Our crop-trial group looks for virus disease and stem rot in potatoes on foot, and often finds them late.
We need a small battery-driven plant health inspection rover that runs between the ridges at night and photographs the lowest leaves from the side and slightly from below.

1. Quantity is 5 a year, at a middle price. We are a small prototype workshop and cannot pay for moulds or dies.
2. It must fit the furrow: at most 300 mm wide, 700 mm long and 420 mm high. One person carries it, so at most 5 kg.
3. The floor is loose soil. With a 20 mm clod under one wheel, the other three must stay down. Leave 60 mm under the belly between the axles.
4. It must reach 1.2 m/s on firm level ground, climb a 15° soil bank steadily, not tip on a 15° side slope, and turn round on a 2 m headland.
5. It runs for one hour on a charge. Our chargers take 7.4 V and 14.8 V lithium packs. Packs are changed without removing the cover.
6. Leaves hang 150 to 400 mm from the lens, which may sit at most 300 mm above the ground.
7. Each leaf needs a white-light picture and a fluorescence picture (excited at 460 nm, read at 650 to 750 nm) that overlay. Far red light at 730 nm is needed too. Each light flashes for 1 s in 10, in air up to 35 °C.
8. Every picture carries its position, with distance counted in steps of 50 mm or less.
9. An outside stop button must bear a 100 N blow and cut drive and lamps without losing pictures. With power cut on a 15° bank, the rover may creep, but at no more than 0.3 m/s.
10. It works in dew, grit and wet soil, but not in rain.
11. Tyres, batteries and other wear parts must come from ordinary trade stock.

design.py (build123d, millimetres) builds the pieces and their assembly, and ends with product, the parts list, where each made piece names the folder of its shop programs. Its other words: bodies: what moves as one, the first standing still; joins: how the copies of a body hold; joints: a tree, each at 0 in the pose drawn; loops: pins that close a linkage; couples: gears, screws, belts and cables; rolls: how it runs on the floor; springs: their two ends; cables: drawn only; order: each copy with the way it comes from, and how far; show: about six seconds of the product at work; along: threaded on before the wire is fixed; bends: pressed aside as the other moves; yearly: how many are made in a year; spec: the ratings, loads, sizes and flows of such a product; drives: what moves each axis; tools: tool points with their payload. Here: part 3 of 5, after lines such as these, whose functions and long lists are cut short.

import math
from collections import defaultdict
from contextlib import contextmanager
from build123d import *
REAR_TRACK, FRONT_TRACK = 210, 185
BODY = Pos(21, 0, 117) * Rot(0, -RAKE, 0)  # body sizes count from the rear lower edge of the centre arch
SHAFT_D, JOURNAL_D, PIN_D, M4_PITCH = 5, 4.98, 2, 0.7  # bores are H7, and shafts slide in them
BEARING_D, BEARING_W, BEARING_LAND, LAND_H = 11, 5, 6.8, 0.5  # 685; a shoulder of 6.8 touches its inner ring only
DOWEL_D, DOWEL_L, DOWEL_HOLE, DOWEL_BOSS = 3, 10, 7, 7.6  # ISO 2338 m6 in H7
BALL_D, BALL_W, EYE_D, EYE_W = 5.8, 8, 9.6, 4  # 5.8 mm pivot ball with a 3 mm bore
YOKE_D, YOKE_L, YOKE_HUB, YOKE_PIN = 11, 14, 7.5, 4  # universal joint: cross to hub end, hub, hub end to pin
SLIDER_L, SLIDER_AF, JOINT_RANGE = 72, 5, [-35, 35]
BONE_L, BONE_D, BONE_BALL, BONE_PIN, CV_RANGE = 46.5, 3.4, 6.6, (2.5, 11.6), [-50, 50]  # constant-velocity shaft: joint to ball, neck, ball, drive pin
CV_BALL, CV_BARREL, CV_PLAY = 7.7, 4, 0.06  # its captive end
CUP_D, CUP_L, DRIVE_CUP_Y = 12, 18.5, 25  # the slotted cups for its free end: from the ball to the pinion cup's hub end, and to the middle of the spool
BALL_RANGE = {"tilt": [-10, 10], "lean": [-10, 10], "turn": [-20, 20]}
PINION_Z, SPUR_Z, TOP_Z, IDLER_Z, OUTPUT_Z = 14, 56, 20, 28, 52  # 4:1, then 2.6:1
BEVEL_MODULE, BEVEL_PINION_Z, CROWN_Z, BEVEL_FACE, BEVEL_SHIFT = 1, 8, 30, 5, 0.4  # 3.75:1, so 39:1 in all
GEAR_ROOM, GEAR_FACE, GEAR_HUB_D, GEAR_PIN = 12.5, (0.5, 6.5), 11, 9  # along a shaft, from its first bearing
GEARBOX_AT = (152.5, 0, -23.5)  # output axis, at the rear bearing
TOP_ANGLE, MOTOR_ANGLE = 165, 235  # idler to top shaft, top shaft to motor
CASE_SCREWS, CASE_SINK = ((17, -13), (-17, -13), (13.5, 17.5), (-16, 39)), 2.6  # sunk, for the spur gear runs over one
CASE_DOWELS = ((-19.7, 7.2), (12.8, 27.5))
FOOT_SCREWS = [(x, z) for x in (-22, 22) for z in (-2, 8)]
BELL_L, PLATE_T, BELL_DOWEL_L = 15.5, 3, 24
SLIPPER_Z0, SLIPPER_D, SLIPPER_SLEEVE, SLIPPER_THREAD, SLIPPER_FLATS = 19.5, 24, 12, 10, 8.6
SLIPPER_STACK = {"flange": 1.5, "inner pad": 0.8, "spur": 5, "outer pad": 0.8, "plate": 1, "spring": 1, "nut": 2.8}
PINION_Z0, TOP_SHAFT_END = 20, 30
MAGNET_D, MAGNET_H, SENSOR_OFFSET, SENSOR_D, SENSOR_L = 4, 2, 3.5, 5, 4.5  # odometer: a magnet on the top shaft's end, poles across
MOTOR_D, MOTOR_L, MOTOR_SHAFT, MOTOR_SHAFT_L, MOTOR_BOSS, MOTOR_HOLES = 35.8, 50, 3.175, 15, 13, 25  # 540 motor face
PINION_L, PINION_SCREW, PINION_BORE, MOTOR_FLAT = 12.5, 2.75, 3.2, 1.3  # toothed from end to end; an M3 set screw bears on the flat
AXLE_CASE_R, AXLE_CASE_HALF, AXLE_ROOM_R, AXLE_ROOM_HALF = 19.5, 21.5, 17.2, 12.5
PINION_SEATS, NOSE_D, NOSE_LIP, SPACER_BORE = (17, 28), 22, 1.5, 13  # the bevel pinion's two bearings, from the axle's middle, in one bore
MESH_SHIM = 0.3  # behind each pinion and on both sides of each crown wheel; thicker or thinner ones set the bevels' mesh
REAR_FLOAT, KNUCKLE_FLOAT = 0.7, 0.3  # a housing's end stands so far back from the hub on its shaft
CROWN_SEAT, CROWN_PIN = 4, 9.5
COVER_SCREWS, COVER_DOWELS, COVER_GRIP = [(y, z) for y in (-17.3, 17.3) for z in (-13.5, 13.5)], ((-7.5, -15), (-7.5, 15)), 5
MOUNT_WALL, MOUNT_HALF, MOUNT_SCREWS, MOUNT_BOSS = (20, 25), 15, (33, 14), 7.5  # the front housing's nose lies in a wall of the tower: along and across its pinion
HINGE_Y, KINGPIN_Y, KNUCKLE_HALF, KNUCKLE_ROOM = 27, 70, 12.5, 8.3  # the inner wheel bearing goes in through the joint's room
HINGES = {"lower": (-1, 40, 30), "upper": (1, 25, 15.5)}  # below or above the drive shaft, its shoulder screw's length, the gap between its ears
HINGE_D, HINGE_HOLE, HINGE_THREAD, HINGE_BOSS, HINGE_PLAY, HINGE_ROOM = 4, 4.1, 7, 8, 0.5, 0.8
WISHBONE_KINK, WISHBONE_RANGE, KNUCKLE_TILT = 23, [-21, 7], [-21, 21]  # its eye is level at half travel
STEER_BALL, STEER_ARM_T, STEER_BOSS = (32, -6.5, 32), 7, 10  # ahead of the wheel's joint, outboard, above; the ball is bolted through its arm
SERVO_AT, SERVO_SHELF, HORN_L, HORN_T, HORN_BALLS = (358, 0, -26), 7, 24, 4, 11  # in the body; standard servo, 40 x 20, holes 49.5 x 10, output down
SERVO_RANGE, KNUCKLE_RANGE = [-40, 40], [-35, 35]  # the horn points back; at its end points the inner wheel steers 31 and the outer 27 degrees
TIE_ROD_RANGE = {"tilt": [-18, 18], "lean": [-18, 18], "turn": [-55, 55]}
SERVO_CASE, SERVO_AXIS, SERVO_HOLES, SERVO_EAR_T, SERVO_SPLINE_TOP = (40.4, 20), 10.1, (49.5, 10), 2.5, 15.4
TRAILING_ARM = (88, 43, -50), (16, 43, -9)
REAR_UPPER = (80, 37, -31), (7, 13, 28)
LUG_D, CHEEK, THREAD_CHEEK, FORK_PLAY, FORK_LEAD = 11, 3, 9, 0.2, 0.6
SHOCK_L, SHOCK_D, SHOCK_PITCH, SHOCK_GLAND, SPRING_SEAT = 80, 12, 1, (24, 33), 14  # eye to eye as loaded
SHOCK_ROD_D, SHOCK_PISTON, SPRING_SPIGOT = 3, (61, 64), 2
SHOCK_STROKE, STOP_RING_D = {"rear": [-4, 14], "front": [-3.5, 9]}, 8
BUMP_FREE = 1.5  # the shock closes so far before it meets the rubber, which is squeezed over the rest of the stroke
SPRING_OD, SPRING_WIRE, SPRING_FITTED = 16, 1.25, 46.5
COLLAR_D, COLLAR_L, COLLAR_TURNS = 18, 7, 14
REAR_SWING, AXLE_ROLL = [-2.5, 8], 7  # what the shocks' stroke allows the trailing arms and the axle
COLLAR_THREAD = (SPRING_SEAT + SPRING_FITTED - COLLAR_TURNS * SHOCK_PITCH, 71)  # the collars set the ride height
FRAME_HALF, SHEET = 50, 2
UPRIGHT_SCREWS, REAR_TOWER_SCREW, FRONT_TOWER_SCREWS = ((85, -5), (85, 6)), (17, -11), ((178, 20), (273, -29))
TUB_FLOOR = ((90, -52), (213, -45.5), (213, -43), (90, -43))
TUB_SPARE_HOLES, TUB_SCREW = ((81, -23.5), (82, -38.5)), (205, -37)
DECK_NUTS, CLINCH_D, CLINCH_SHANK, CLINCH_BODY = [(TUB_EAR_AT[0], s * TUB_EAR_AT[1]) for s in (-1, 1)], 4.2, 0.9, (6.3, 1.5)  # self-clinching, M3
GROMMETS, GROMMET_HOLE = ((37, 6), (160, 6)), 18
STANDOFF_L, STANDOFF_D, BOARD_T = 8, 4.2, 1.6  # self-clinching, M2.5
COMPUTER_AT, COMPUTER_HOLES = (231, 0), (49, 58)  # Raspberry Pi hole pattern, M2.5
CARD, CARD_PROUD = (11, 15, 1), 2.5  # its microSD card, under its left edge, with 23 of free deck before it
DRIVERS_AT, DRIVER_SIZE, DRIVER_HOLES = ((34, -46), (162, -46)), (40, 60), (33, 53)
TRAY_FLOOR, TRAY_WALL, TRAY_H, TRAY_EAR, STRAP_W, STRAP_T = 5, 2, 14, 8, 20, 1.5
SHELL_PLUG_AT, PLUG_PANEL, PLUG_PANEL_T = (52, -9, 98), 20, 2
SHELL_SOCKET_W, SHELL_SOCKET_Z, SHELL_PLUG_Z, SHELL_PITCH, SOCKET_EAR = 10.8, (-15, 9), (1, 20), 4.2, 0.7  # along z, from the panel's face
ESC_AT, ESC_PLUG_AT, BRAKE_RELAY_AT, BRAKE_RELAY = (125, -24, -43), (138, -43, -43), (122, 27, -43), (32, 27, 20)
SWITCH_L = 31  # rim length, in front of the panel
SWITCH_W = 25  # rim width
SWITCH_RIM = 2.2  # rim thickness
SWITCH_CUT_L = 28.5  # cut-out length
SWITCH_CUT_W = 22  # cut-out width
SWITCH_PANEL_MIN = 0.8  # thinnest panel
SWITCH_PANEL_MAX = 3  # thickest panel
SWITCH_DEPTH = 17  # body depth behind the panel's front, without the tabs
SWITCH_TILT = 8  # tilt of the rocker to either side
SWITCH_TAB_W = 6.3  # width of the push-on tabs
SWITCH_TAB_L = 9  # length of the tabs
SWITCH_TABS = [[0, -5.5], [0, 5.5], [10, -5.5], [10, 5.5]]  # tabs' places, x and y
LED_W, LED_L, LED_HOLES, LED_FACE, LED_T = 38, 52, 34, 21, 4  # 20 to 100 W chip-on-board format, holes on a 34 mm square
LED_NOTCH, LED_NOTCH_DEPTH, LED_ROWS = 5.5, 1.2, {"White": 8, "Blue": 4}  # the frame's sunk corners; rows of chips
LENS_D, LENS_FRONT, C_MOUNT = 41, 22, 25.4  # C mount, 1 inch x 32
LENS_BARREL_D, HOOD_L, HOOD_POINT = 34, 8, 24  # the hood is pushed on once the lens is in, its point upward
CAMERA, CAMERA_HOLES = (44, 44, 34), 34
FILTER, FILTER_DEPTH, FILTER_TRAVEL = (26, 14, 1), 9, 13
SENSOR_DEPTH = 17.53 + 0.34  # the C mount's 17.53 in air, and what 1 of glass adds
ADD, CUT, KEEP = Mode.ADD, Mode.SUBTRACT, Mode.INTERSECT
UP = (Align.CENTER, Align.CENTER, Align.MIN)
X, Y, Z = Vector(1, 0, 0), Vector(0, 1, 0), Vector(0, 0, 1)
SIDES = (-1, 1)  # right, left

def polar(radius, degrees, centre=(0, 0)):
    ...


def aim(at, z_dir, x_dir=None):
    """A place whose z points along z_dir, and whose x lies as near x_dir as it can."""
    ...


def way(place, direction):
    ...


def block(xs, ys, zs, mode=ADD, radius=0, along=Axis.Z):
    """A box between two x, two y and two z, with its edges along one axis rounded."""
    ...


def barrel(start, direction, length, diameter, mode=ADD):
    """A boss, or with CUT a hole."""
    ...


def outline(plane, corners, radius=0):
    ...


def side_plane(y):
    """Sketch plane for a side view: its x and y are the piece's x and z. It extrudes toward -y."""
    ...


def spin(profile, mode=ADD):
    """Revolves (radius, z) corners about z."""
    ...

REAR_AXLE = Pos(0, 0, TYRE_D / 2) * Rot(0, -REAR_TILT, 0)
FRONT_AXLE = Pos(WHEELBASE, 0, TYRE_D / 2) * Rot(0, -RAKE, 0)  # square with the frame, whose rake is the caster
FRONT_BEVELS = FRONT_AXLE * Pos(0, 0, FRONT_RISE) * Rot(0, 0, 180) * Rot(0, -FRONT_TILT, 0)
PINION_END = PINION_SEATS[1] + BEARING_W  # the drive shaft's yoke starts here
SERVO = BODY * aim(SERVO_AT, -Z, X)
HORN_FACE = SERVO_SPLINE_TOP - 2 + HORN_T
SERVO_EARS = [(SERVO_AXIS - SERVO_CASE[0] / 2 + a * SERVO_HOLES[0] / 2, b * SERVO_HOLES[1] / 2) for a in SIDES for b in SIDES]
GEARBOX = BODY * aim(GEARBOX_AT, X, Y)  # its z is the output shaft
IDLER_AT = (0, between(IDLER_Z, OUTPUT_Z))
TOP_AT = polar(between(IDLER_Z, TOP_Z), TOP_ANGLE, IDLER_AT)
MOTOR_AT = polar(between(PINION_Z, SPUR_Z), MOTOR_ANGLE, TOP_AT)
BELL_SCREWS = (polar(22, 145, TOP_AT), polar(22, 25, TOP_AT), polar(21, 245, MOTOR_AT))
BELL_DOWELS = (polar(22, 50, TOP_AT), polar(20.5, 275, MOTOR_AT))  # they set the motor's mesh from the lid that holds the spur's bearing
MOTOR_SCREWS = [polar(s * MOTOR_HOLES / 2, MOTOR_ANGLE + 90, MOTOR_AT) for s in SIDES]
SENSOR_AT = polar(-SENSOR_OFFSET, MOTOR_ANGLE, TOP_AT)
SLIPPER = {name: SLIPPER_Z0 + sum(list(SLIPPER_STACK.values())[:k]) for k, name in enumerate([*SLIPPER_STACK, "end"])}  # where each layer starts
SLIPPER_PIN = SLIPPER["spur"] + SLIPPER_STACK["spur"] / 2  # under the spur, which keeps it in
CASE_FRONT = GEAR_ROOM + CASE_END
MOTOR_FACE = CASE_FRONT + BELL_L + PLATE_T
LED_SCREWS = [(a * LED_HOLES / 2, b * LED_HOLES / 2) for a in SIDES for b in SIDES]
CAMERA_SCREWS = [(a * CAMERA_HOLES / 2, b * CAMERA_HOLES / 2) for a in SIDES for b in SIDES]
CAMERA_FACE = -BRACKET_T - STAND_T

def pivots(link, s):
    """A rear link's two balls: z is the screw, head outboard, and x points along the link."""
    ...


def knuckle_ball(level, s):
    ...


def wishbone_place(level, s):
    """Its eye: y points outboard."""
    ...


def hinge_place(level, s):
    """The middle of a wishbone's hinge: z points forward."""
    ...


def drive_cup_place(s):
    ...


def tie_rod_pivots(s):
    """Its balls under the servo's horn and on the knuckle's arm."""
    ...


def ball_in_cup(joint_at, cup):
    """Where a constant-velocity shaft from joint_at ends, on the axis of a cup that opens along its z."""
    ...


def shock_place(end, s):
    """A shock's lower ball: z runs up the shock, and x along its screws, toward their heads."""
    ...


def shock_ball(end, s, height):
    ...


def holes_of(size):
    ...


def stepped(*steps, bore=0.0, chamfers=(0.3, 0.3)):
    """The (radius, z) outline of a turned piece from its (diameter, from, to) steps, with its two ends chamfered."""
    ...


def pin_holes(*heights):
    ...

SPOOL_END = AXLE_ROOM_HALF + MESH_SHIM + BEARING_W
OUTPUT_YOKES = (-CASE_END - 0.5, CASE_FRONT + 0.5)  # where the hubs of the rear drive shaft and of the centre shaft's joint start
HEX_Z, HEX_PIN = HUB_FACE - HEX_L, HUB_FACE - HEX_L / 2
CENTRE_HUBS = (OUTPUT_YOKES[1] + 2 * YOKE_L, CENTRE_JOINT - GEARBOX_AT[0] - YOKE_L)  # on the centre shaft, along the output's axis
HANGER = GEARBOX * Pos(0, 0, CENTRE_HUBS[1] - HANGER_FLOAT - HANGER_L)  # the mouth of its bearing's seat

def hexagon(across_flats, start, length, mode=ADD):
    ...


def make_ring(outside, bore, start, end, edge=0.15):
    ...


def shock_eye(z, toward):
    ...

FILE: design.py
def make_shock_body():
    top, (gland, floor), bore = SHOCK_L - 8, SHOCK_GLAND, SHOCK_ROD_D / 2 + 0.05
    with BuildPart() as body:
        spin([(bore, gland), (5, gland), (SHOCK_D / 2, gland + 1), (SHOCK_D / 2, top - 1), (5, top), (0, top), (0, top - 2), (4.5, top - 2), (4.5, floor), (bore, floor)])
        spin(stepped((SHOCK_D + 0.8, COLLAR_THREAD[0] - 1.5, COLLAR_THREAD[0]), bore=SHOCK_D - 1, chamfers=(0.3, 0)))
        shock_eye(SHOCK_L, -1)
    return body.part


def make_shock_rod():
    seat = SPRING_SEAT
    with BuildPart() as rod:
        spin(stepped((7, 8, seat - 2), (SPRING_OD + 1.5, seat - 2, seat), (SPRING_OD - 2 * SPRING_WIRE - 0.3, seat, seat + SPRING_SPIGOT),
                     (SHOCK_ROD_D, seat + SPRING_SPIGOT, SHOCK_PISTON[0]), (8.9, *SHOCK_PISTON), chamfers=(0, 0)))
        shock_eye(0, 1)
    return rod.part


def make_bump_stop():
    return make_ring(STOP_RING_D, SHOCK_ROD_D, SPRING_SEAT + SPRING_SPIGOT, SHOCK_GLAND[0] - BUMP_FREE, 0.8)


def make_droop_stop(end):
    return make_ring(STOP_RING_D, SHOCK_ROD_D, SHOCK_GLAND[1] + SHOCK_STROKE[end][1], SHOCK_PISTON[0])


def yoke_fork():
    """Two ears on a hub that lies toward -z; the cross turns about x."""
    floor = YOKE_HUB - YOKE_L
    with BuildPart() as fork_:
        with BuildSketch(Plane.YZ):
            SlotCenterPoint((0, floor / 2), (0, 0), 4.8)
        extrude(amount=YOKE_D / 2, both=True)
        Cylinder(YOKE_D / 2, 30, rotation=(0, 0, 90), mode=KEEP)
        block((-3.4, 3.4), (-5, 5), (-YOKE_L, 5), CUT)
        barrel((0, 0, floor + 0.5), -Z, 3.5, YOKE_D)
        barrel((-YOKE_D, 0, 0), X, 2 * YOKE_D, 2.56, CUT)
    return fork_.part


def joint_hub(length=YOKE_L):
    spin(stepped((BEARING_LAND, -length, 0.5 - length), (YOKE_D, 0.5 - length, YOKE_HUB - length + 0.5), chamfers=(0, 0)))
    barrel((0, 0, -length), Z, YOKE_HUB, SHAFT_D, CUT)
    pin_holes(YOKE_PIN - length)


def make_yoke():
    with BuildPart() as yoke:
        add(yoke_fork())
        block(*[(-YOKE_D, YOKE_D)] * 2, (-YOKE_L, YOKE_HUB - YOKE_L), CUT)
        joint_hub()
    return yoke.part


def make_coupling_ball():
    with BuildPart() as ball:
        spin([(0, -6), (3, -6), (1.9, -4.5), (1.9, 0), (0, 0)])
        Sphere(3.3, rotation=(90, 0, 0))
        barrel((0, -5.2, 0), Y, 10.4, 2.5)  # drive pin
        joint_hub()
    return ball.part


def make_coupling_cup():
    with BuildPart() as cup:
        spin([(0, -6), (YOKE_D / 2, -6), (YOKE_D / 2, 2.6), (4.6, 2.6), (3.35, 0.9), (3.35, -3.5), (0, -4)])
        block((-1.3, 1.3), (-YOKE_D, YOKE_D), (-4.7, 3), CUT)  # the drive pin's slots
        joint_hub()
    return cup.part


def make_cv_cup():
    """The captive end of a constant-velocity shaft: its pin turns about x."""
    with BuildPart() as cup:
        spin([(0, -6), (YOKE_D / 2, -6), (YOKE_D / 2, 2), (5.2, 2), (3.6, 0.8), (0, 0.8)])
        Sphere((CV_BALL + CV_PLAY) / 2, mode=CUT)
        barrel((-YOKE_D, 0, 0), X, 2 * YOKE_D, PIN_D + CV_PLAY, CUT)
        joint_hub()
    return cup.part


def make_cv_barrel():
    with BuildPart() as cross:
        barrel((0, -3.2, 0), Y, 6.4, CV_BARREL)
        barrel((-5.3, 0, 0), X, 10.6, PIN_D)
    return cross.part


def make_cv_bone():
    """From its captive ball, which swings on the barrel about y, to the ball with the drive pin."""
    pin_d, pin_l = BONE_PIN
    half, swing = PIN_D / 2 + CV_PLAY, CV_RANGE[1]
    waist = (0, half / math.cos(math.radians(swing)))
    slot = [polar(CV_BALL, swing, waist), waist, polar(CV_BALL, 180 - swing, waist)]  # it flares for the cross pin's whole swing
    with BuildPart() as bone:
        barrel((0, 0, 0), Z, BONE_L, BONE_D)
        for z, diameter in ((0, CV_BALL), (BONE_L, BONE_BALL)):
            with Locations((0, 0, z)):
                Sphere(diameter / 2, rotation=(90, 0, 0))
        barrel((0, -pin_l / 2, BONE_L), Y, pin_l, pin_d)
        barrel((0, -CV_BALL, 0), Y, 2 * CV_BALL, CV_BARREL + CV_PLAY, CUT)
        extrude(outline(side_plane(0), slot + [(x, -z) for x, z in slot[::-1]]), half, both=True, mode=CUT)
    return bone.part


def slotted_cup(back):
    """A bone's free ball slides in it; it opens along z."""
    bore, slot = BONE_BALL / 2 + 0.05, BONE_PIN[0] / 2 + 0.15
    spin([(0, back), (YOKE_D / 2, back), (YOKE_D / 2, -3), (CUP_D / 2, -2.5), (CUP_D / 2, 3.5), (5.2, 3.5), (bore, 1), (bore, -3.8), (0, -4.6)])
    block((-slot, slot), (-CUP_D, CUP_D), (-5, 4), CUT)


def make_pinion_cup():
    with BuildPart() as cup:
        slotted_cup(YOKE_HUB + 0.5 - CUP_L)
        joint_hub(CUP_L)
    return cup.part


def make_drive_cup():
    with BuildPart() as cup:
        slotted_cup(SPOOL_END + LAND_H - DRIVE_CUP_Y)
        spin(stepped((JOURNAL_D, CROWN_SEAT - DRIVE_CUP_Y, SPOOL_END + LAND_H - DRIVE_CUP_Y), chamfers=(0.3, 0)))
        barrel((0, -CUP_D, CROWN_PIN - DRIVE_CUP_Y), Y, 2 * CUP_D, PIN_D, CUT)
    return cup.part


def make_cross():
    with BuildPart() as cross:
        Box(6.7, 6.7, 3.6)
        chamfer(cross.edges().filter_by(Axis.Z), 1.7)
        for direction in (X, Y):
            barrel(direction * -5.3, direction, 10.6, 2.5)
    return cross.part


def make_shaft_tube():
    with BuildPart() as tube:
        add(yoke_fork())
        barrel((0, 0, -9), -Z, SLIDER_L - 9, 9.5)
        block(*[(-SLIDER_AF / 2 - 0.03, SLIDER_AF / 2 + 0.03)] * 2, (-SLIDER_L, -10), CUT)
    return tube.part


def make_shaft_slider():
    with BuildPart() as slider:
        Sphere(3.85, rotation=(90, 0, 0))
        spin([(0, 0), (2, 0), (2, -6), (3.7, -9), (3.7, -12), (0, -12)])
        barrel((0, -BONE_PIN[1] / 2, 0), Y, BONE_PIN[1], BONE_PIN[0])  # drive pin, parallel to the tube's fork: the two joints are in phase
        block(*[(-SLIDER_AF / 2, SLIDER_AF / 2)] * 2, (-SLIDER_L, -12))
    return slider.part


def make_shaft_bell():
    """The cup of a drive shaft's ball-and-pin joint."""
    with BuildPart() as bell:
        spin([(0, -6), (YOKE_D / 2, -6), (CUP_D / 2, -5.5), (CUP_D / 2, 3), (4.8, 3), (3.2, 1.9), (0, 1.9)])
        Sphere(3.9, rotation=(90, 0, 0), mode=CUT)
        block((-1.35, 1.35), (-YOKE_D, YOKE_D), (-4.5, 3), CUT)  # the drive pin's slots
        joint_hub()
    return bell.part


def make_motor():
    with BuildPart() as motor:
        spin(stepped((MOTOR_BOSS, -MOTOR_L - 3, -MOTOR_L), (MOTOR_D - 1, -MOTOR_L, 7 - MOTOR_L), (MOTOR_D, 7 - MOTOR_L, 0), (MOTOR_BOSS - 0.04, 0, 4.5)))
        barrel((0, 0, 4.5), -Z, 10, MOTOR_SHAFT + 0.04, CUT)
        for s in SIDES:
            barrel((s * MOTOR_HOLES / 2, 0, 0), -Z, 5, 3, CUT)
            block((s * 11.6, s * 12), (-1.8, 1.8), (-MOTOR_L - 6, -MOTOR_L))  # terminals
            block((-6, 6), (s * (MOTOR_D / 2 - 2), s * MOTOR_D), (-40, -33), CUT)  # cooling windows
    return motor.part


def make_motor_shaft():
    with BuildPart() as shaft:
        spin(stepped((MOTOR_SHAFT, -MOTOR_SHAFT_L, 5.4), chamfers=(0.15, 0.15)))
        block((MOTOR_FLAT, MOTOR_SHAFT), (-MOTOR_SHAFT, MOTOR_SHAFT), (-MOTOR_SHAFT_L, -5), CUT)
    return shaft.part


def slipper_ring(layer, outside, bore):
    return make_ring(outside, bore, 0, SLIPPER_STACK[layer])


def make_slipper_hub():
    shoulder = SLIPPER["outer pad"] + 0.2
    with BuildPart() as hub:
        spin(stepped((SLIPPER_D, SLIPPER_Z0, SLIPPER["inner pad"]), (SLIPPER_SLEEVE - 0.05, SLIPPER["inner pad"], shoulder),
                     (SLIPPER_THREAD, shoulder, SLIPPER["end"]), bore=SHAFT_D))
        for s in SIDES:
            block((-SLIPPER_D, SLIPPER_D), (s * SLIPPER_FLATS / 2, s * SLIPPER_D), (shoulder, SLIPPER["end"]), CUT)
        pin_holes(SLIPPER_PIN)
    return hub.part


def make_slipper_plate():
    with BuildPart() as plate:
        with BuildSketch():
            Circle(SLIPPER_D / 2)
            add(Circle(SLIPPER_THREAD / 2 + 0.05, mode=Mode.PRIVATE) & Rectangle(SLIPPER_D, SLIPPER_FLATS + 0.1, mode=Mode.PRIVATE), mode=CUT)
        extrude(amount=SLIPPER_STACK["plate"])
    return plate.part


def make_slipper_nut():
    with BuildPart() as nut:
        hexagon(14, 0, SLIPPER_STACK["nut"])
        barrel((0, 0, 0), Z, SLIPPER_STACK["nut"], SLIPPER_THREAD, CUT)
    return nut.part

def make_dowel(length):
    with BuildPart() as dowel:
        spin(stepped((DOWEL_D, 0, length)))
    return dowel.part


def make_clinch_nut():
    with BuildPart() as nut:
        spin(stepped((CLINCH_D, -CLINCH_SHANK, 0), (CLINCH_BODY[0], 0, CLINCH_BODY[1]), bore=3, chamfers=(0, 0)))
    return nut.part


def make_switch_housing():
    with BuildPart() as housing:
        with Locations((0, 0, SWITCH_RIM / 2)):
            Box(SWITCH_L, SWITCH_W, SWITCH_RIM)
        fillet(housing.edges().filter_by(Axis.Z), 1)
        chamfer(housing.faces().sort_by(Axis.Z)[-1].edges(), 0.5)
        with Locations((0, 0, -SWITCH_DEPTH / 2)):
            Box(SWITCH_CUT_L - 0.3, SWITCH_CUT_W - 0.3, SWITCH_DEPTH)
        with BuildSketch(Plane.XZ):  # snap wedges at both ends; their slopes take every panel thickness
            end = SWITCH_CUT_L / 2 - 0.2
            Polygon((end, -SWITCH_PANEL_MIN), (end + 0.75, -SWITCH_PANEL_MAX - 0.4), (end, -SWITCH_DEPTH * 0.65), align=None)
            mirror(about=Plane.YZ)
        extrude(amount=SWITCH_CUT_W * 0.22, both=True)
        with Locations((0, 0, -2.5 - SWITCH_L / 10)):  # well for the rocker
            Box(SWITCH_CUT_L - 2.3, SWITCH_CUT_W - 1.7, SWITCH_L, align=(Align.CENTER, Align.CENTER, Align.MIN), mode=Mode.SUBTRACT)
        with Locations(Location((0, 0, SWITCH_RIM / 2), (90, 0, 0))):
            Cylinder(0.65, SWITCH_CUT_W - 0.8, mode=Mode.SUBTRACT)  # the rocker's pivots snap in here
        with Locations(*[(x, y, -SWITCH_DEPTH - SWITCH_TAB_L / 2) for x, y in SWITCH_TABS]):
            Box(0.8, SWITCH_TAB_W, SWITCH_TAB_L)
        with Locations(*[Location((x, y, -SWITCH_DEPTH - SWITCH_TAB_L * 0.6), (0, 90, 0)) for x, y in SWITCH_TABS]):
            Cylinder(SWITCH_TAB_W / 7, 2, mode=Mode.SUBTRACT)
    return housing.part


def make_switch_rocker():
    r, slope = SWITCH_CUT_L / 2 - 1.3, math.tan(math.radians(SWITCH_TILT))
    top = SWITCH_RIM / 2 + 0.3  # height of the V's bottom above the pivot
    with BuildPart() as level:
        with BuildSketch(Plane.XZ):
            Circle(r)
            Polygon((0, top), (r, top + r * slope), (r, -2), (-r, -2), (-r, top + r * slope), align=None, mode=Mode.INTERSECT)
        extrude(amount=SWITCH_CUT_W / 2 - 1, both=True)
        with Locations(Location((0, 0, 0), (90, 0, 0))):
            Cylinder(0.6, SWITCH_CUT_W - 0.9)
        with BuildSketch(Plane(Location((0.55 * r, 0, top + 0.55 * r * slope), (0, -SWITCH_TILT, 0)))):
            Rectangle(r * 0.4, 0.6)  # I: on
        extrude(amount=-0.2, mode=Mode.SUBTRACT)
        with BuildSketch(Plane(Location((-0.55 * r, 0, top + 0.55 * r * slope), (0, SWITCH_TILT, 0)))):
            Circle(r * 0.2)  # O: off
            Circle(r * 0.2 - 0.5, mode=Mode.SUBTRACT)
        extrude(amount=-0.2, mode=Mode.SUBTRACT)
    with BuildPart() as rocker:
        with Locations(Location((0, 0, SWITCH_RIM / 2), (0, -SWITCH_TILT, 0))):
            add(level.part)
    return rocker.part


def make_servo_case():
    mid, (length, width) = SERVO_AXIS - SERVO_CASE[0] / 2, SERVO_CASE
    with BuildPart() as case:
        block((mid - length / 2, SERVO_AXIS), (-width / 2, width / 2), (-26.7, 10), radius=1)
        block((mid - 27.25, mid + 27.25), (-width / 2, width / 2), (0, SERVO_EAR_T), radius=1.6)
        for at in SERVO_EARS:
            barrel((*at, 0), Z, SERVO_EAR_T, 4.4, CUT)
        barrel((0, 0, 10), Z, 1.6, 13)
        barrel((-8, 0, 10), Z, 1.6, 10)
        barrel((0, 0, 9.6), Z, 2, 6, CUT)
    return case.part


def make_servo_horn():
    low = HORN_FACE - HORN_T
    with BuildPart() as horn:
        with BuildSketch(Plane.XY.offset(low)):
            Circle(5.5)
            Polygon((0, -4), (0, 4), (-HORN_L, HORN_BALLS / 2 + 2), (-HORN_L, -HORN_BALLS / 2 - 2), align=None)
            SlotCenterPoint((-HORN_L, 0), (-HORN_L, HORN_BALLS / 2), 6.5)
        extrude(amount=HORN_T)
        barrel((0, 0, low), Z, 2, 5.9, CUT)  # 25-tooth spline
        barrel((0, 0, low), Z, HORN_T, 3.2, CUT)
        for s in SIDES:
            barrel((-HORN_L, s * HORN_BALLS / 2, low), Z, HORN_T, 3, CUT)
    return horn.part


def make_hall_sensor():
    with BuildPart() as sensor:
        barrel((0, 0, 0), -Z, SENSOR_L, SENSOR_D)
        hexagon(7, 0, 3)
        barrel((0, 0, 3), Z, 6, 4.5)
    return sensor.part


def make_led_base():
    with BuildPart() as base:
        with BuildSketch():
            Circle(LED_L / 2)
            Rectangle(LED_W, LED_L, mode=KEEP)
            Rectangle(LED_W + 9, 20)  # solder tabs
            with GridLocations(LED_W + 5, 7, 2, 3):
                Circle(0.7, mode=CUT)
            with Locations(*LED_SCREWS):
                Circle(1.3, mode=CUT)
        extrude(amount=1.5)
    return base.part


def make_led_frame():
    with BuildPart() as frame:
        with BuildSketch(Plane.XY.offset(1.5)):
            RectangleRounded(LED_W, LED_W, 2)
            RectangleRounded(LED_FACE, LED_FACE, 1, mode=CUT)
            with GridLocations(0, 31, 1, 2):
                SlotOverall(9, 2.6, mode=CUT)
            with Locations(*LED_SCREWS, (9, 15.5), (9, -15.5)):
                Circle(1.3, mode=CUT)
            with GridLocations(29, 7, 2, 3):
                Circle(0.7, mode=CUT)
        extrude(amount=LED_T - 1.5)
        for x, y in holes_of((LED_W, LED_W)):
            block((x - LED_NOTCH, x + LED_NOTCH), (y - LED_NOTCH, y + LED_NOTCH), (LED_T - LED_NOTCH_DEPTH, LED_T), CUT, 2.5)
    return frame.part


def make_led_face(rows):
    with BuildPart() as face:
        block(*[(-LED_FACE / 2, LED_FACE / 2)] * 2, (1.5, LED_T - 0.8), radius=1)
        with Locations((0, 0, LED_T - 0.8)), GridLocations(LED_FACE / rows, 0, rows - 1, 1):
            Box(0.6, LED_FACE - 2, 0.4, mode=CUT)
    return face.part


def make_bead_led():
    with BuildPart() as led:
        barrel((0, 0, 0), Z, 2.5, 8)
        with Locations((0, 0, 2.5)):
            Sphere(2.8, arc_size1=0, align=UP)
        block((-0.7, 0.7), (-6.5, 6.5), (0.8, 1.2))  # leads
    return led.part


def make_camera():
    with BuildPart() as camera:
        block((-CAMERA[0] / 2, CAMERA[0] / 2), (-CAMERA[1] / 2, CAMERA[1] / 2), (-CAMERA[2], 0), radius=3)
        barrel((0, 0, 0), -Z, 5, C_MOUNT, CUT)
        barrel((0, 0, 0), -Z, SENSOR_DEPTH, 12, CUT)
        length, width = (FILTER[0] + FILTER_TRAVEL) / 2, FILTER[1] / 2 + 0.05
        block((-length, length), (-width, width), (-FILTER_DEPTH - 0.05, FILTER[2] + 0.05 - FILTER_DEPTH), CUT)  # the changer's slot
        for at in CAMERA_SCREWS:
            barrel((*at, 0), -Z, 6, 3, CUT)
        block((-6, 6), (-14, -9), (-CAMERA[2], 6 - CAMERA[2]), CUT)  # USB socket
    return camera.part


def make_lens():
    front, r = LENS_FRONT - CAMERA_FACE, LENS_BARREL_D / 2
    with BuildPart() as lens:
        spin([(9, -4), (C_MOUNT / 2, -4), (C_MOUNT / 2, 0), (r, 0), (r, front - 1), (14, front - 1),
              (14, front - 2), (12.5, front - 2), (12.5, front - 3), (10.5, front - 4), (10.5, front - 5), (9, front - 5)])
    return lens.part


def make_lens_hood():
    front, r = LENS_FRONT - CAMERA_FACE, LENS_D / 2
    tangent = math.degrees(math.acos(r / HOOD_POINT))
    with BuildPart() as hood:
        with BuildSketch(Plane.XY.offset(front)):
            with BuildLine():
                CenterArc((0, 0), r, 90 + tangent, 360 - 2 * tangent)
                Polyline(polar(r, 90 - tangent), (0, HOOD_POINT), polar(r, 90 + tangent))
            make_face()
        extrude(amount=HOOD_L, dir=-Z)
        chamfer(hood.faces().sort_by(Axis.Z)[-1].edges(), 1)
        barrel((0, 0, front - 1), -Z, HOOD_L, LENS_BARREL_D, CUT)
        barrel((0, 0, front), -Z, 1, LENS_BARREL_D - 5, CUT)
    return hood.part


def make_lens_glass():
    front, r = LENS_FRONT - CAMERA_FACE, 8.98
    with BuildPart() as glass:
        with BuildSketch(Plane.XZ):
            with BuildLine():
                Polyline((0, front - 3.5), (0, front - 12), (r, front - 12), (r, front - 5.5))
                TangentArc((0, front - 3.5), (r, front - 5.5), tangent=(1, 0))
            make_face()
        revolve(axis=Axis.Z)
    return glass.part


def make_box(size, radius=2.0):
    """A potted or cased unit that stands on z = 0."""
    with BuildPart() as box:
        block((-size[0] / 2, size[0] / 2), (-size[1] / 2, size[1] / 2), (0, size[2]), radius=radius)
    return box.part


def make_shell_socket():
    half, (back, front) = SHELL_SOCKET_W / 2, SHELL_SOCKET_Z
    with BuildPart() as housing:
        block((-half, half), (-half, half), (back, front))
        block((-half - 2, half + 2), (-half, half), (0, 1.5))  # flange
        for s in SIDES:  # its ears spring out behind the panel
            ear = [(s * half, -PLUG_PANEL_T - 0.05), (s * (half + SOCKET_EAR), -PLUG_PANEL_T - 0.05), (s * half, back + 5)]
            extrude(outline(Plane.XZ, ear), 2, both=True)
        extrude(outline(Plane.YZ, [(half, front - 3), (half + 0.7, front - 3), (half, front)]), 1.7, both=True)  # the latch's catch
        block(*[(0.85 - half, half - 0.85)] * 2, (SHELL_PLUG_Z[0], front), CUT)
    return housing.part


def make_shell_plug():
    half, mouth, (tip, back) = SHELL_SOCKET_W / 2, SHELL_SOCKET_Z[1], SHELL_PLUG_Z
    latch = [(half, mouth + 4), (half, mouth + 2), (half + 0.9, mouth + 2), (half + 0.9, mouth - 3.05), (half + 0.1, mouth - 3.05), (half + 1.2, mouth - 6),
             (half + 2, mouth - 6), (half + 2, back - 1), (half + 0.9, back - 1), (half + 0.9, mouth + 4)]
    with BuildPart() as housing:
        block(*[(0.95 - half, half - 0.95)] * 2, (tip, mouth))
        block((-half, half), (-half, half), (mouth, back))
        extrude(outline(Plane.YZ, latch), 1.7, both=True)  # a thumb on its tail lifts it
    return housing.part


def make_strap(pack):
    half, top = pack[1] / 2, TRAY_FLOOR + pack[2]
    with BuildPart() as strap:
        block((-STRAP_W / 2, STRAP_W / 2), (-half - STRAP_T, half + STRAP_T), (0.3, top + STRAP_T), radius=STRAP_T, along=Axis.X)
        block((-STRAP_W, STRAP_W), (-half, half), (0.3 + STRAP_T, top), CUT)
    return strap.part


def make_speed_controller():
    with BuildPart() as esc:
        block((-17, 17), (-14, 14), (0, 16), radius=2)
        for k in range(7):
            block((4.6 * k - 14.6, 4.6 * k - 13), (-13, 13), (16, 29))  # fins
    return esc.part


def bare_board(xs, ys, holes):
    block(xs, ys, (0, BOARD_T), radius=3)
    for at in holes_of(holes):
        barrel((*at, 0), Z, BOARD_T, 2.7, CUT)


def make_computer():
    with BuildPart() as board:
        bare_board((-28, 28), (-52.5, 32.5), COMPUTER_HOLES)
        for x, width, height in ((-18, 16, 13.5), (1, 14, 16), (19, 14, 16)):
            block((x - width / 2, x + width / 2), (-54, -35), (BOARD_T, BOARD_T + height))  # network and USB sockets
        block((-27, -22), (-25.5, 25.5), (BOARD_T, BOARD_T + 8.5))  # 40-pin header
        block((-6, 9), (-5, 10), (BOARD_T, BOARD_T + 7))  # processor under its heat sink
        block((21, 29), (17, 25), (BOARD_T, BOARD_T + 3.2))  # supply socket
        block((-6, 6), (19, 31), (-1.4, 0))  # card holder
        block((-CARD[0] / 2, CARD[0] / 2), (32.5 + CARD_PROUD - CARD[1], 32.5 + CARD_PROUD), (-0.2 - CARD[2], -0.2))
    return board.part


def make_led_driver():
    x, y = DRIVER_SIZE[0] / 2, DRIVER_SIZE[1] / 2
    with BuildPart() as board:
        bare_board((-x, x), (-y, y), DRIVER_HOLES)
        for s in SIDES:
            block((-10, 10), (s * (y - 8), s * y), (BOARD_T, BOARD_T + 10))  # screw terminals
            block((s * (x - 8), s * (x - 6)), (-16, 16), (BOARD_T, BOARD_T + 20))
            for k in range(6):
                block((s * (x - 6), s * x), (6 * k - 16, 6 * k - 14.5), (BOARD_T, BOARD_T + 20))  # heat sink
            barrel((s * 5.5, 15, BOARD_T), Z, 16, 10)  # capacitor
        barrel((0, -5, BOARD_T), Z, 11, 21)  # choke
    return board.part


def make_grommet():
    with BuildPart() as grommet:
        spin(stepped((GROMMET_HOLE + 1.6, -1.5, 0), (GROMMET_HOLE, 0, SHEET), (GROMMET_HOLE + 4, SHEET, SHEET + 1.5), bore=GROMMET_HOLE - 4, chamfers=(0.6, 0.6)))
    return grommet.part


def make_stop_body():
    with BuildPart() as body:
        spin(stepped((16, -9.5, 0), (20, 0, 5), chamfers=(0.3, 1)))
        barrel((0, 0, 5), -Z, 5, 13.4, CUT)
    return body.part


def make_stop_head():
    with BuildPart() as head:
        spin(stepped((13.2, 4.2, 13), (30, 13, 27), chamfers=(0, 0)))
        fillet(head.edges().group_by(Axis.Z)[-1], 7)
    return head.part


def make_stop_contacts():
    with BuildPart() as contacts:
        block((-10, 10), (-10, 10), (-15.5, -9.5), radius=2)
        for a in SIDES:
            block((a * 0.15, a * 8.65), (-8.9, 8.9), (-28, -15.5))
            for b in SIDES:
                block((a * 3, a * 5.8), (b * 6.4, b * 6.9), (-34, -28))  # solder tabs
    return contacts.part


# ================================================================ the rover, in the order in which it is put together
PLACES, BODIES = defaultdict(list), defaultdict(list, frame=[])
JOINS, JOINTS, LOOPS, COUPLES, SPRINGS, BENDS, GROUPS, STEPS = [], [], [], [], [], [], [], [[]]
FORWARD, UPWARD = way(BODY, X), way(BODY, Z)


def xyz(vector):
    return [round(v, 4) for v in Vector(vector)]


def copy(piece, place, body):
    PLACES[piece].append(place)
    BODIES[body].append(name := f"{piece}-{len(PLACES[piece])}")
    return name


def step(names, come=None, travel=40, then=(), **words):
    """then: the further moves of a way out that isn't straight."""
    route = {} if come is None else {"path": [xyz(move) for move in (come * travel, *then)]} if then else {"from": xyz(come), "travel": travel}
    STEPS[-1].append({"put": names, **route, **words})


def put(piece, place, body, come=None, travel=40, **words):
    step([name := copy(piece, place, body)], come, travel, **words)
    return name


@contextmanager
def group(name, come, travel, *then):
    """What is built aside first, and then comes as one."""
    STEPS.append([])
    yield
    GROUPS.append({"group": name, "steps": STEPS.pop()})
    step(["@" + name], come, travel, then)


def join(how, piece, *others):
    JOINS.extend([piece, other, how] for other in others)


def screw(piece, place, body, travel=25):
    # Tapping screws lock in their plastic; those that go into metal on the drive, steering and head get threadlocker, which no join lists
    return put(piece, place, body, way(place, Z), travel)


def pin(shaft_place, z, body, *through, length=10, side=1):
    """A spring pin driven across a hub and its shaft."""
    place = shaft_place * aim((-side * length / 2, 0, z), side * X)
    join("press", put(f"Pin 2x{length}", place, body, way(place, Z), length + 4), *through)


def bearing(place, fixed, turning, come, seat=None, size=685, travel=20):
    """Both rings in one step; seat is the piece in which retaining compound holds the outer ring."""
    outer, inner = copy(f"Bearing {size} outer ring", place, fixed), copy(f"Bearing {size} inner ring", place, turning)
    step([outer, inner], come, travel)
    if seat:
        join("glue", outer, seat)
    return inner


def joint(name, kind, on, moves, place, axis=Z, **words):
    JOINTS.append({"name": name, "type": kind, "on": on, "moves": moves, "at": xyz(place.position), "axis": xyz(way(place, axis)), **words})


def hinge(name, on, place, axis=Z, **words):
    joint(name, "hinge", on, name, place, axis, **words)


def loop(body, other, place, axis=Z, **words):
    LOOPS.append({"between": [body, other], "at": xyz(place.position), "axis": xyz(way(place, axis)), **words})


def mesh(follows, drive, ratio, follower, driver):
    COUPLES.append({"follows": follows, "drive": drive, "ratio": ratio, "between": [follower, driver]})


def meshed(count, at, mate, mate_at, mate_turn):
    """How far a gear is turned so that its teeth lie in its mate's gaps."""
    line = math.degrees(math.atan2(at[1] - mate_at[1], at[0] - mate_at[0]))
    return line + 180 + 180 / count - (mate_turn - line) * mate / count


def dowel(place, body, holder, length=DOWEL_L):
    """Pressed in from the place's +z."""
    join("press", put(f"Dowel 3x{length}", place, body, way(place, Z), 20), holder)


def fit_slipper(place, shaft):
    """It slips only in a jam, so the spur is one body with its shaft."""
    hub = put("Slipper hub", place, "top shaft", FORWARD, 20)
    pin(place, SLIPPER_PIN, "top shaft", shaft, hub)
    layers = {layer: put("Spur gear" if layer == "spur" else f"Slipper {layer.split()[-1]}", place * Pos(0, 0, SLIPPER[layer]), "top shaft", FORWARD, 20)
              for layer in list(SLIPPER_STACK)[1:]}
    return layers["spur"]


def fit_gearbox():
    idler_turn = meshed(IDLER_Z, IDLER_AT, OUTPUT_Z, (0, 0), 0)
    top_turn = meshed(TOP_Z, TOP_AT, IDLER_Z, IDLER_AT, idler_turn)
    idler_place, top_place = (GEARBOX * Pos(*at) * Rot(0, 0, turn) for at, turn in ((IDLER_AT, idler_turn), (TOP_AT, top_turn)))
    motor_place = GEARBOX * Pos(*MOTOR_AT, MOTOR_FACE) * Rot(0, 0, MOTOR_ANGLE + 90)
    shafts = {"output": GEARBOX, "idler": idler_place, "top shaft": top_place}
    case = put("Gear case", GEARBOX, "frame")
    for body, place in shafts.items():
        bearing(place * Pos(0, 0, -BEARING_W), "frame", body, FORWARD, case)
        hinge(body, "frame", place)
    with group("output shaft", FORWARD, 40):
        shaft = put("Output shaft", GEARBOX, "output")
        gear = put("Output gear", GEARBOX, "output", FORWARD)
        pin(GEARBOX, GEAR_PIN, "output", shaft, gear)
    idler, top = put("Idler", idler_place, "idler", FORWARD), put("Top shaft", top_place, "top shaft", FORWARD)
    for at in CASE_DOWELS:
        dowel(GEARBOX * Pos(*at, GEAR_ROOM - DOWEL_L / 2), "frame", case)
    with group("gear case lid", FORWARD, 30):
        lid = put("Gear case lid", GEARBOX, "frame")
        for body, place in shafts.items():
            bearing(place * Pos(0, 0, GEAR_ROOM), "frame", body, -FORWARD, lid)
    for at in CASE_SCREWS:
        screw("Tapping screw 2.9x13", GEARBOX * Pos(*at, CASE_FRONT - CASE_SINK), "frame")
    spur = fit_slipper(top_place, top)
    join("glue", put("Magnet", top_place * Pos(0, 0, TOP_SHAFT_END), "top shaft", FORWARD, 10), top)
    for at in BELL_DOWELS:
        dowel(GEARBOX * Pos(*at, MOTOR_FACE - BELL_DOWEL_L), "frame", lid, BELL_DOWEL_L)
    put("Spur housing", GEARBOX * Pos(0, 0, CASE_FRONT), "frame", FORWARD)
    with group("motor", FORWARD, 30):
        turn = meshed(PINION_Z, MOTOR_AT, SPUR_Z, TOP_AT, top_turn)
        rotor = GEARBOX * Pos(*MOTOR_AT, 0) * Rot(0, 0, turn)
        step([copy("Motor", motor_place * Rot(180, 0, 0), "frame"), copy("Motor shaft", rotor * Pos(0, 0, MOTOR_FACE), "rotor")])
        pinion = put("Motor pinion", hub := rotor * aim((0, 0, PINION_Z0 + PINION_L), -Z), "rotor", -FORWARD, 15)
        screw("Set screw", hub * aim((MOTOR_FLAT + 4, 0, PINION_SCREW), X), "rotor", 10)
        put("Motor plate", GEARBOX * Pos(0, 0, MOTOR_FACE - PLATE_T), "frame", -FORWARD, 20)
        for at in MOTOR_SCREWS:
            screw("Screw M3x6", GEARBOX * aim((*at, MOTOR_FACE - PLATE_T), -Z), "frame")
        screw("Hall sensor", GEARBOX * Pos(*SENSOR_AT, MOTOR_FACE), "frame", 60)
    for at in BELL_SCREWS:
        screw("Tapping screw 2.9x25", GEARBOX * Pos(*at, MOTOR_FACE), "frame", 60)
    hinge("rotor", "frame", motor_place)
    mesh("idler", "output", -OUTPUT_Z / IDLER_Z, idler, gear)
    mesh("top shaft", "idler", -IDLER_Z / TOP_Z, top, idler)
    mesh("rotor", "top shaft", -SPUR_Z / PINION_Z, pinion, spur)


def fit_drive_shaft():
    """A telescopic shaft from the gearbox to the rear pinion."""
    near = GEARBOX * aim((0, 0, OUTPUT_YOKES[0] - YOKE_L), -Z, X)
    far = REAR_AXLE * aim((PINION_END + YOKE_L, 0, 0), X, Y)
    along = far.position - near.position
    first, second = aim(near.position, -along, Y), aim(far.position, along, Y)
    cross, tube, slider = (f"rear shaft {part}" for part in ("cross", "tube", "slider"))
    step([yoke := copy("Shaft yoke", near, "output"), copy("Shaft cross", first, cross), copy("Shaft tube", first * Rot(0, 0, 90), tube),
          ball := copy("Shaft slider", second, slider), bell := copy("Shaft bell", far, "rear pinion")], -FORWARD, 60)
    pin(near, YOKE_PIN - YOKE_L, "output", yoke, "Output shaft-1")
    hinge(cross, "output", first, X, range=JOINT_RANGE)
    hinge(tube, cross, first, Y, range=JOINT_RANGE)
    joint(slider, "slide", tube, slider, second * Pos(0, 0, 5 - SLIDER_L), range=[-8, 8], comes_out=True)
    loop(slider, "rear pinion", second, type="ball")
    mesh("rear pinion", "output", 1, bell, ball)
    return far, bell


def fit_coupling():
    """It takes up what the centre shaft's bearing lies off the gearbox's axis."""
    near = GEARBOX * Pos(0, 0, OUTPUT_YOKES[1] + YOKE_L)
    step([ball := copy("Coupling ball", near, "output"), cup := copy("Coupling cup", near * Rot(180, 0, 0), "output")], FORWARD, 60)
    pin(near, YOKE_PIN - YOKE_L, "output", ball, "Output shaft-1")
    return cup


def fit_cv_shaft(name, near, body, shaft, far, far_body, *then):
    """Its captive end is pinned to the shaft at near; its free ball slides in the cup at far."""
    ball = ball_in_cup(near.position, far)
    place, cross = aim(near.position, ball - near.position, way(near, X)), f"{name} barrel"
    step([cup := copy("CV cup", near, body), copy("CV barrel", place, cross), bone := copy("CV bone", place, name)], way(near, Z), 9, then)
    pin(near, YOKE_PIN - YOKE_L, body, shaft, cup)
    bend = round(way(near, Z).get_signed_angle(way(place, Z), way(near, X)))
    hinge(cross, body, place, X, range=[limit - bend for limit in CV_RANGE])
    hinge(name, cross, place, Y, range=CV_RANGE)
    loop(far_body, name, place * Pos(0, 0, BONE_L), Y, type="slot", along=xyz(way(far, Z)))
    return bone


def fit_pinion(body, axle, centre, housing):
    place, inward = centre * aim((0, 0, 0), X, Y), way(centre, -X)
    outer = bearing(place * Pos(0, 0, PINION_SEATS[1]), axle, body, inward, housing, 625, 55)
    put("Bearing spacer", place * Pos(0, 0, PINION_SEATS[0] + BEARING_W), axle, inward, 50)
    inner = bearing(place * Pos(0, 0, PINION_SEATS[0]), axle, body, inward, housing, 625, 45)
    with group(body, inward, 60):
        pinion = put("Bevel pinion", place, body)
        put("Pinion shim", place * Pos(0, 0, PINION_SEATS[0] - MESH_SHIM), body, -inward, 30)
    join("glue", pinion, inner, outer)  # retaining compound, once the shim is right
    hinge(body, axle, place * Pos(0, 0, PINION_SEATS[1]))
    return pinion


def fit_spool(place, fixed, turning, housing, come):
    with group(f"{turning} with bearings", come, 45):
        spool = put("Spool", place, turning)
        crown = put("Crown wheel", place, turning, way(place, Z), 20)
        for s in SIDES:
            shoulder = place * aim((0, 0, s * AXLE_ROOM_HALF), s * Z)
            put("Crown shim", shoulder, turning, way(shoulder, Z), 15)
            bearing(shoulder * Pos(0, 0, MESH_SHIM), fixed, turning, way(shoulder, Z), housing, 6800)
    return spool, crown


def fit_wheel_hex(place, body, shaft, flats):
    """Its wheel goes on turned by so many flats."""
    pin(place, HEX_PIN, body, shaft, put("Wheel hex", place * Rot(0, 0, 90), body, way(place, Z), 25))
    WHEELS.append((place * Rot(0, 0, 60 * flats), body))


def fit_cover(centre, body, housing):
    # The case is packed with waterproof grease, and the cover is bedded in liquid gasket; neither is a piece
    for y, z in COVER_DOWELS:
        dowel(centre * aim((DOWEL_L / 2, y, z), -X), body, housing)
    put("Axle cover", centre, body, way(centre, -X))
    for y, z in COVER_SCREWS:
        screw("Tapping screw 2.9x13", centre * aim((-COVER_GRIP, y, z), -X), body, 45)


def fit_rear_axle():
    housing = put("Rear housing", REAR_AXLE, "rear axle")
    pinion, across = fit_pinion("rear pinion", "rear axle", REAR_AXLE, housing), REAR_AXLE * aim((0, 0, 0), Y, X)
    spool, crown = fit_spool(across, "rear axle", "rear wheels", housing, way(REAR_AXLE, -X))
    for s in SIDES:
        wheel = REAR_AXLE * aim((0, s * REAR_TRACK / 2, 0), s * Y, X)
        bearing(wheel * Pos(0, 0, HEX_Z - REAR_FLOAT - BEARING_W), "rear axle", "rear wheels", s * Y, housing)
        shaft = put("Half shaft", wheel, "rear wheels", s * Y, 115)
        pin(across, s * CROWN_PIN, "rear wheels", shaft, spool, *[crown] * (s > 0), length=16, side=-1)
        fit_wheel_hex(wheel, "rear wheels", shaft, 4)
    fit_cover(REAR_AXLE, "rear axle", housing)
    hinge("rear wheels", "rear axle", across)
    mesh("rear wheels", "rear pinion", -BEVEL_PINION_Z / CROWN_Z, crown, pinion)
    return pinion


def fit_arm_bearing(place, arm, body, ball, ball_body):
    step([ring := copy("Arm bearing ring", place, body), copy("Arm bearing ball", ball, ball_body)], way(place, Z), 15)
    join("glue", ring, arm)


def fit_link(piece, name, ends, bodies, come, travel=40, eye="Ball end", **words):
    """A rod with two ball ends, or a trailing arm with two spherical bearings, on a ball joint of the first body."""
    middle = (ends[0].position + ends[1].position) / 2
    with group(name, come, travel):
        if piece == "Trailing arm":
            arm = put(piece, ends[0], name)
            for end, body in zip(ends, bodies):
                fit_arm_bearing(end, arm, name, end, body)
        else:
            put(piece, aim(middle, middle - ends[0].position), name)
            for end, body in zip(ends, bodies):
                along = (middle - end.position).normalized()
                step([copy(eye, aim(end.position, along.cross(way(end, Y)), along), name), copy(f"{eye} ball", end, body)], -along, 15)
    joint(words.pop("joint", name), "ball", bodies[0], name, ends[0], Z, **{"range": BALL_RANGE, **words})


def pivot_screw(end, body):
    screw("Tapping screw 2.9x19", end * Pos(0, 0, BALL_W / 2 + CHEEK), body, 30)


def bolt(head, grip, body):
    """An M3 screw through so much, and its lock nut."""
    screw("Screw M3x20", head, body)
    screw("Lock nut M3", head * aim((0, 0, -grip), -Z), body, 7)


def fit_steering():
    step([copy("Servo", SERVO, "frame"), copy("Servo output", SERVO, "steering")], UPWARD, 50)
    for at in SERVO_EARS:
        screw("Tapping screw 2.9x9.5", SERVO * aim((*at, 0), -Z), "frame", 50)
    with group("horn with tie rods", -UPWARD, 2.5, 60 * FORWARD):
        put("Servo horn", SERVO, "steering")
        for s, side in SIDE_NAMES.items():
            ends = tie_rod_pivots(s)
            fit_link("Tie rod", f"{side} tie rod", ends, ("steering", f"{side} knuckle"), -UPWARD, 20, "Angled end", range=TIE_ROD_RANGE)
            screw("Screw M3x12", ends[0] * Pos(0, 0, BALL_W / 2), "steering")
    screw("Screw M3x6", SERVO * Pos(0, 0, HORN_FACE), "steering")
    hinge("steering", "frame", SERVO * Pos(0, 0, 10), range=SERVO_RANGE)


def fit_front_drive(tower):
    """The centre shaft, the shaft that leads down from it, and the bevels."""
    far, across = FRONT_BEVELS * aim((PINION_END + CUP_L, 0, 0), X, Y), aim(FRONT_BEVELS.position, -Y, -UPWARD)
    below = way(FRONT_BEVELS, -X)
    ring = bearing(HANGER, "frame", "output", -FORWARD, tower)
    join("glue", ring, shaft := put("Centre shaft", GEARBOX, "output", -FORWARD, 80))  # retaining compound
    bone = fit_cv_shaft("front shaft", GEARBOX * Pos(0, 0, CENTRE_HUBS[1] + YOKE_L), "output", shaft, far, "front pinion", -15 * UPWARD, -140 * FORWARD)
    with group("front housing", below, 80):
        housing = put("Front housing", FRONT_BEVELS, "frame")
        pinion = fit_pinion("front pinion", "frame", FRONT_BEVELS, housing)
        pin(far, YOKE_PIN - CUP_L, "front pinion", pinion, cup := put("Pinion cup", far, "front pinion", -below, 15))
    for y, z in holes_of(MOUNT_SCREWS):
        screw("Tapping screw 2.9x13", FRONT_BEVELS * aim((MOUNT_WALL[1], y, z), X), "frame")
    spool, crown = fit_spool(across, "frame", "front spool", housing, below)
    cups = {}
    for s in SIDES:
        cups[s] = put("Drive cup", drive_cup_place(s), "front spool", s * Y, 30)
        pin(across, -s * CROWN_PIN, "front spool", cups[s], spool, *[crown] * (s < 0), length=16)
    fit_cover(FRONT_BEVELS, "frame", housing)
    hinge("front spool", "frame", across, -Z)
    mesh("front pinion", "output", -1, cup, bone)  # both ends of this shaft are bent alike, so it runs evenly
    mesh("front spool", "front pinion", BEVEL_PINION_Z / CROWN_Z, crown, pinion)
    return shaft, cups


def fit_wishbone(level, s):
    name, eye, axis, (up, length, gap) = f"{SIDE_NAMES[s]} {level} wishbone", wishbone_place(level, s), hinge_place(level, s), HINGES[level]
    with group(name, s * Y, 50):
        arm = put(f"{level.title()} wishbone", eye, name)
        fit_arm_bearing(eye * aim((0, 0, 0), -up * Z), arm, name, knuckle_ball(level, s), f"{SIDE_NAMES[s]} knuckle")
        if level == "upper":
            fit_shock("front", s, name)
            bolt(shock_ball("front", s, 0) * Pos(0, 0, (gap - HINGE_PLAY) / 2), gap - HINGE_PLAY, name)
    nut = axis * aim((0, 0, -length / 2), -Z, X)
    if level == "upper":
        put("Lock nut M3", nut, "frame", s * Y, 10)
    screw(f"Hinge screw 4x{length}", axis * Pos(0, 0, length / 2), "frame", length + 10)
    if level == "lower":
        screw("Lock nut M3", nut, "frame", 10)
    hinge(name, "frame", axis, s * Z, range=WISHBONE_RANGE)
    return name


def fit_front_corner(s, cup):
    side = SIDE_NAMES[s]
    knuckle, wheel, rod = f"{side} knuckle", f"{side} front wheel", f"{side} tie rod"
    centre, hub = FRONT_AXLE * Pos(0, s * KINGPIN_Y, 0), FRONT_AXLE * aim((0, s * FRONT_TRACK / 2, 0), s * Y, X)
    lower, upper = (fit_wishbone(level, s) for level in HINGES)
    shock_screw("front", s, SHOCK_L, "frame")
    with group(knuckle, s * Y, 12, 60 * (centre.position - drive_cup_place(s).position).normalized()):
        stub = put("Stub axle", hub, wheel)
        bone = fit_cv_shaft(f"{side} drive shaft", centre * aim((0, 0, 0), -s * Y, X), wheel, stub, drive_cup_place(s), "front spool")
        with group(f"{knuckle} with bearings", s * Y, 60):
            body = put(knuckle.capitalize(), centre * Rot(0, 0, 90 - 90 * s), knuckle)
            bearing(centre * aim((0, s * YOKE_L, 0), s * Y), knuckle, wheel, -s * Y, body, 625, 30)
            bearing(hub * Pos(0, 0, HEX_Z - KNUCKLE_FLOAT - BEARING_W), knuckle, wheel, s * Y, body, 625)
            for up in SIDES:
                join("press", screw("Insert M3", centre * aim((0, 0, up * KNUCKLE_HALF), up * Z), knuckle), body)  # melted in
        fit_wheel_hex(hub, wheel, stub, 3)
    for up in SIDES:
        screw("Screw M3x12", centre * aim((0, 0, up * (KNUCKLE_HALF + BALL_W)), up * Z), knuckle)
    bolt(tie_rod_pivots(s)[1] * Pos(0, 0, BALL_W / 2), BALL_W + STEER_ARM_T, knuckle)
    joint(knuckle, "ball", upper, knuckle, knuckle_ball("upper", s), range={"tilt": KNUCKLE_TILT, "lean": KNUCKLE_TILT, "turn": KNUCKLE_RANGE})
    loop(lower, knuckle, knuckle_ball("lower", s), type="ball")
    loop(rod, knuckle, tie_rod_pivots(s)[1], type="ball")
    hinge(wheel, knuckle, FRONT_AXLE * Pos(0, s * (FRONT_TRACK / 2 - BEARING_W), 0), Y)
    mesh(wheel, "front spool", 1, bone, cup)


def fit_front_end():
    tower = put("Front tower", BODY, "frame")
    fit_steering()
    shaft, cups = fit_front_drive(tower)
    for s in SIDES:
        fit_front_corner(s, cups[s])
    return shaft


def fit_trailing_arms():
    """The right one carries the axle's two joints: heave at the frame, roll at the axle."""
    for s in SIDES:
        name, ends = f"rear {SIDE_NAMES[s]} lower link", pivots(TRAILING_ARM, s)
        if s > 0:
            fit_link("Trailing arm", name, ends, ("frame", "rear axle"), -FORWARD)
            loop(name, "rear axle", ends[1], type="ball")
        else:
            fit_link("Trailing arm", name, ends, ("frame", "rear axle"), -FORWARD, joint="rear heave", range={**BALL_RANGE, "turn": REAR_SWING})
            joint("rear roll", "ball", name, "rear axle", Pos(ends[1].position), X, range={**BALL_RANGE, "turn": [-AXLE_ROLL, AXLE_ROLL]})
        pivot_screw(ends[0], "frame")


def fit_upper_links():
    for s in SIDES:
        name, ends = f"rear {SIDE_NAMES[s]} upper link", pivots(REAR_UPPER, s)
        fit_link("Rear upper link", name, ends, ("frame", "rear axle"), (Z + 0.6 * way(ends[0], X)).normalized(), 70)
        loop(name, "rear axle", ends[1], type="ball")
        for ball, body in zip(ends, ("frame", "rear axle")):
            pivot_screw(ball, body)


def shock_screw(end, s, height, body):
    screw("Tapping screw 2.9x16", shock_ball(end, s, height) * Pos(0, 0, BALL_W / 2), body)

def fit_shock(end, s, carrier):
    """Between the frame and the rear axle or an upper wishbone."""
    place, name = shock_place(end, s), f"{end} {SIDE_NAMES[s]} shock"
    low, top, rod, collar = shock_ball(end, s, 0), shock_ball(end, s, SHOCK_L), f"{name} rod", f"{name} collar"
    seats = place * Pos(0, 0, SPRING_SEAT), place * Pos(0, 0, SPRING_SEAT + SPRING_FITTED)
    with group(name, way(place, X if end == "rear" else Z), 30):
        step([body := copy("Shock body", place, name), copy("Shock rod", place, rod), copy("Shock ball", top, "frame"), copy("Shock ball", low, carrier),
              *(copy(f"{end.title()} {stop} stop", place, rod) for stop in ("bump", "droop"))])
        spring = put(f"{end.title()} spring", seats[0], name, way(place, Z), 80)
        with group(collar, way(place, Z), 30):
            put("Spring collar", seats[1], collar)
            ring = put("Collar O-ring", seats[1] * Pos(0, 0, COLLAR_L / 2), collar, way(place, Z), 10)
    joint(name, "ball", "frame", name, top, range=BALL_RANGE)
    joint(rod, "slide", name, rod, place * Pos(0, 0, 30), -Z, range=SHOCK_STROKE[end])
    joint(collar, "screw", name, collar, seats[1], -Z, pitch=SHOCK_PITCH, range=[0, 360 * COLLAR_TURNS], holds_by=[ring, body])
    loop(rod, carrier, low, type="ball")
    SPRINGS.append({"copy": spring, "from": [collar, xyz(seats[1].position)], "to": [rod, xyz(seats[0].position)]})


def fit_rail(piece, inner):
    for s in SIDES:
        put(piece, BODY * aim((0, s * inner + SHEET * (s > 0), 0), -Y, X), "frame", s * Y, 30)


def side_screws(piece, places, face):
    for x, z in places:
        for s in SIDES:
            screw(piece, BODY * aim((x, s * face, z), s * Y), "frame")


def fit_chassis():
    tub = put("Tub", BODY, "frame")
    with group("gearbox", UPWARD, 90):
        fit_gearbox()
    for x, z in FOOT_SCREWS:
        screw("Tapping screw 2.9x9.5", BODY * aim((GEARBOX_AT[0] + z, x, TUB_FLOOR[-1][1] - 3), -Z), "frame")
    for piece, at in (("Speed controller", ESC_AT), ("Power plug", ESC_PLUG_AT), ("Brake relay", BRAKE_RELAY_AT)):
        join("glue", put(piece, BODY * Pos(at), "frame", UPWARD, 90), tub)  # foam tape
    rear_end, rear_yoke = fit_drive_shaft()
    coupling = fit_coupling()
    fit_rail("Side rail", FRAME_HALF)
    side_screws("Tapping screw 2.9x9.5", [TUB_SCREW], FRAME_HALF + SHEET)
    fit_trailing_arms()
    with group("rear axle", way(REAR_AXLE, -X), 60):
        pinion = fit_rear_axle()
    pin(rear_end, YOKE_PIN - YOKE_L, "rear pinion", pinion, rear_yoke)
    for s in SIDES:
        pivot_screw(pivots(TRAILING_ARM, s)[1], "rear axle")
    fit_upper_links()
    with group("front end", FORWARD, 120):
        shaft = fit_front_end()
    side_screws("Tapping screw 2.9x9.5", FRONT_TOWER_SCREWS, FRAME_HALF + SHEET)
    pin(GEARBOX, CENTRE_HUBS[0] - YOKE_PIN, "output", shaft, coupling)
    fit_rail("Rear rail", FRAME_HALF + SHEET)
    side_screws("Tapping screw 2.9x13", UPRIGHT_SCREWS, FRAME_HALF + 2 * SHEET)
    put("Rear tower", BODY, "frame", UPWARD, 60)
    side_screws("Tapping screw 2.9x9.5", [REAR_TOWER_SCREW], FRAME_HALF + 2 * SHEET)
    for s in SIDES:
        fit_shock("rear", s, "rear axle")
        shock_screw("rear", s, SHOCK_L, "frame")
        shock_screw("rear", s, 0, "rear axle")
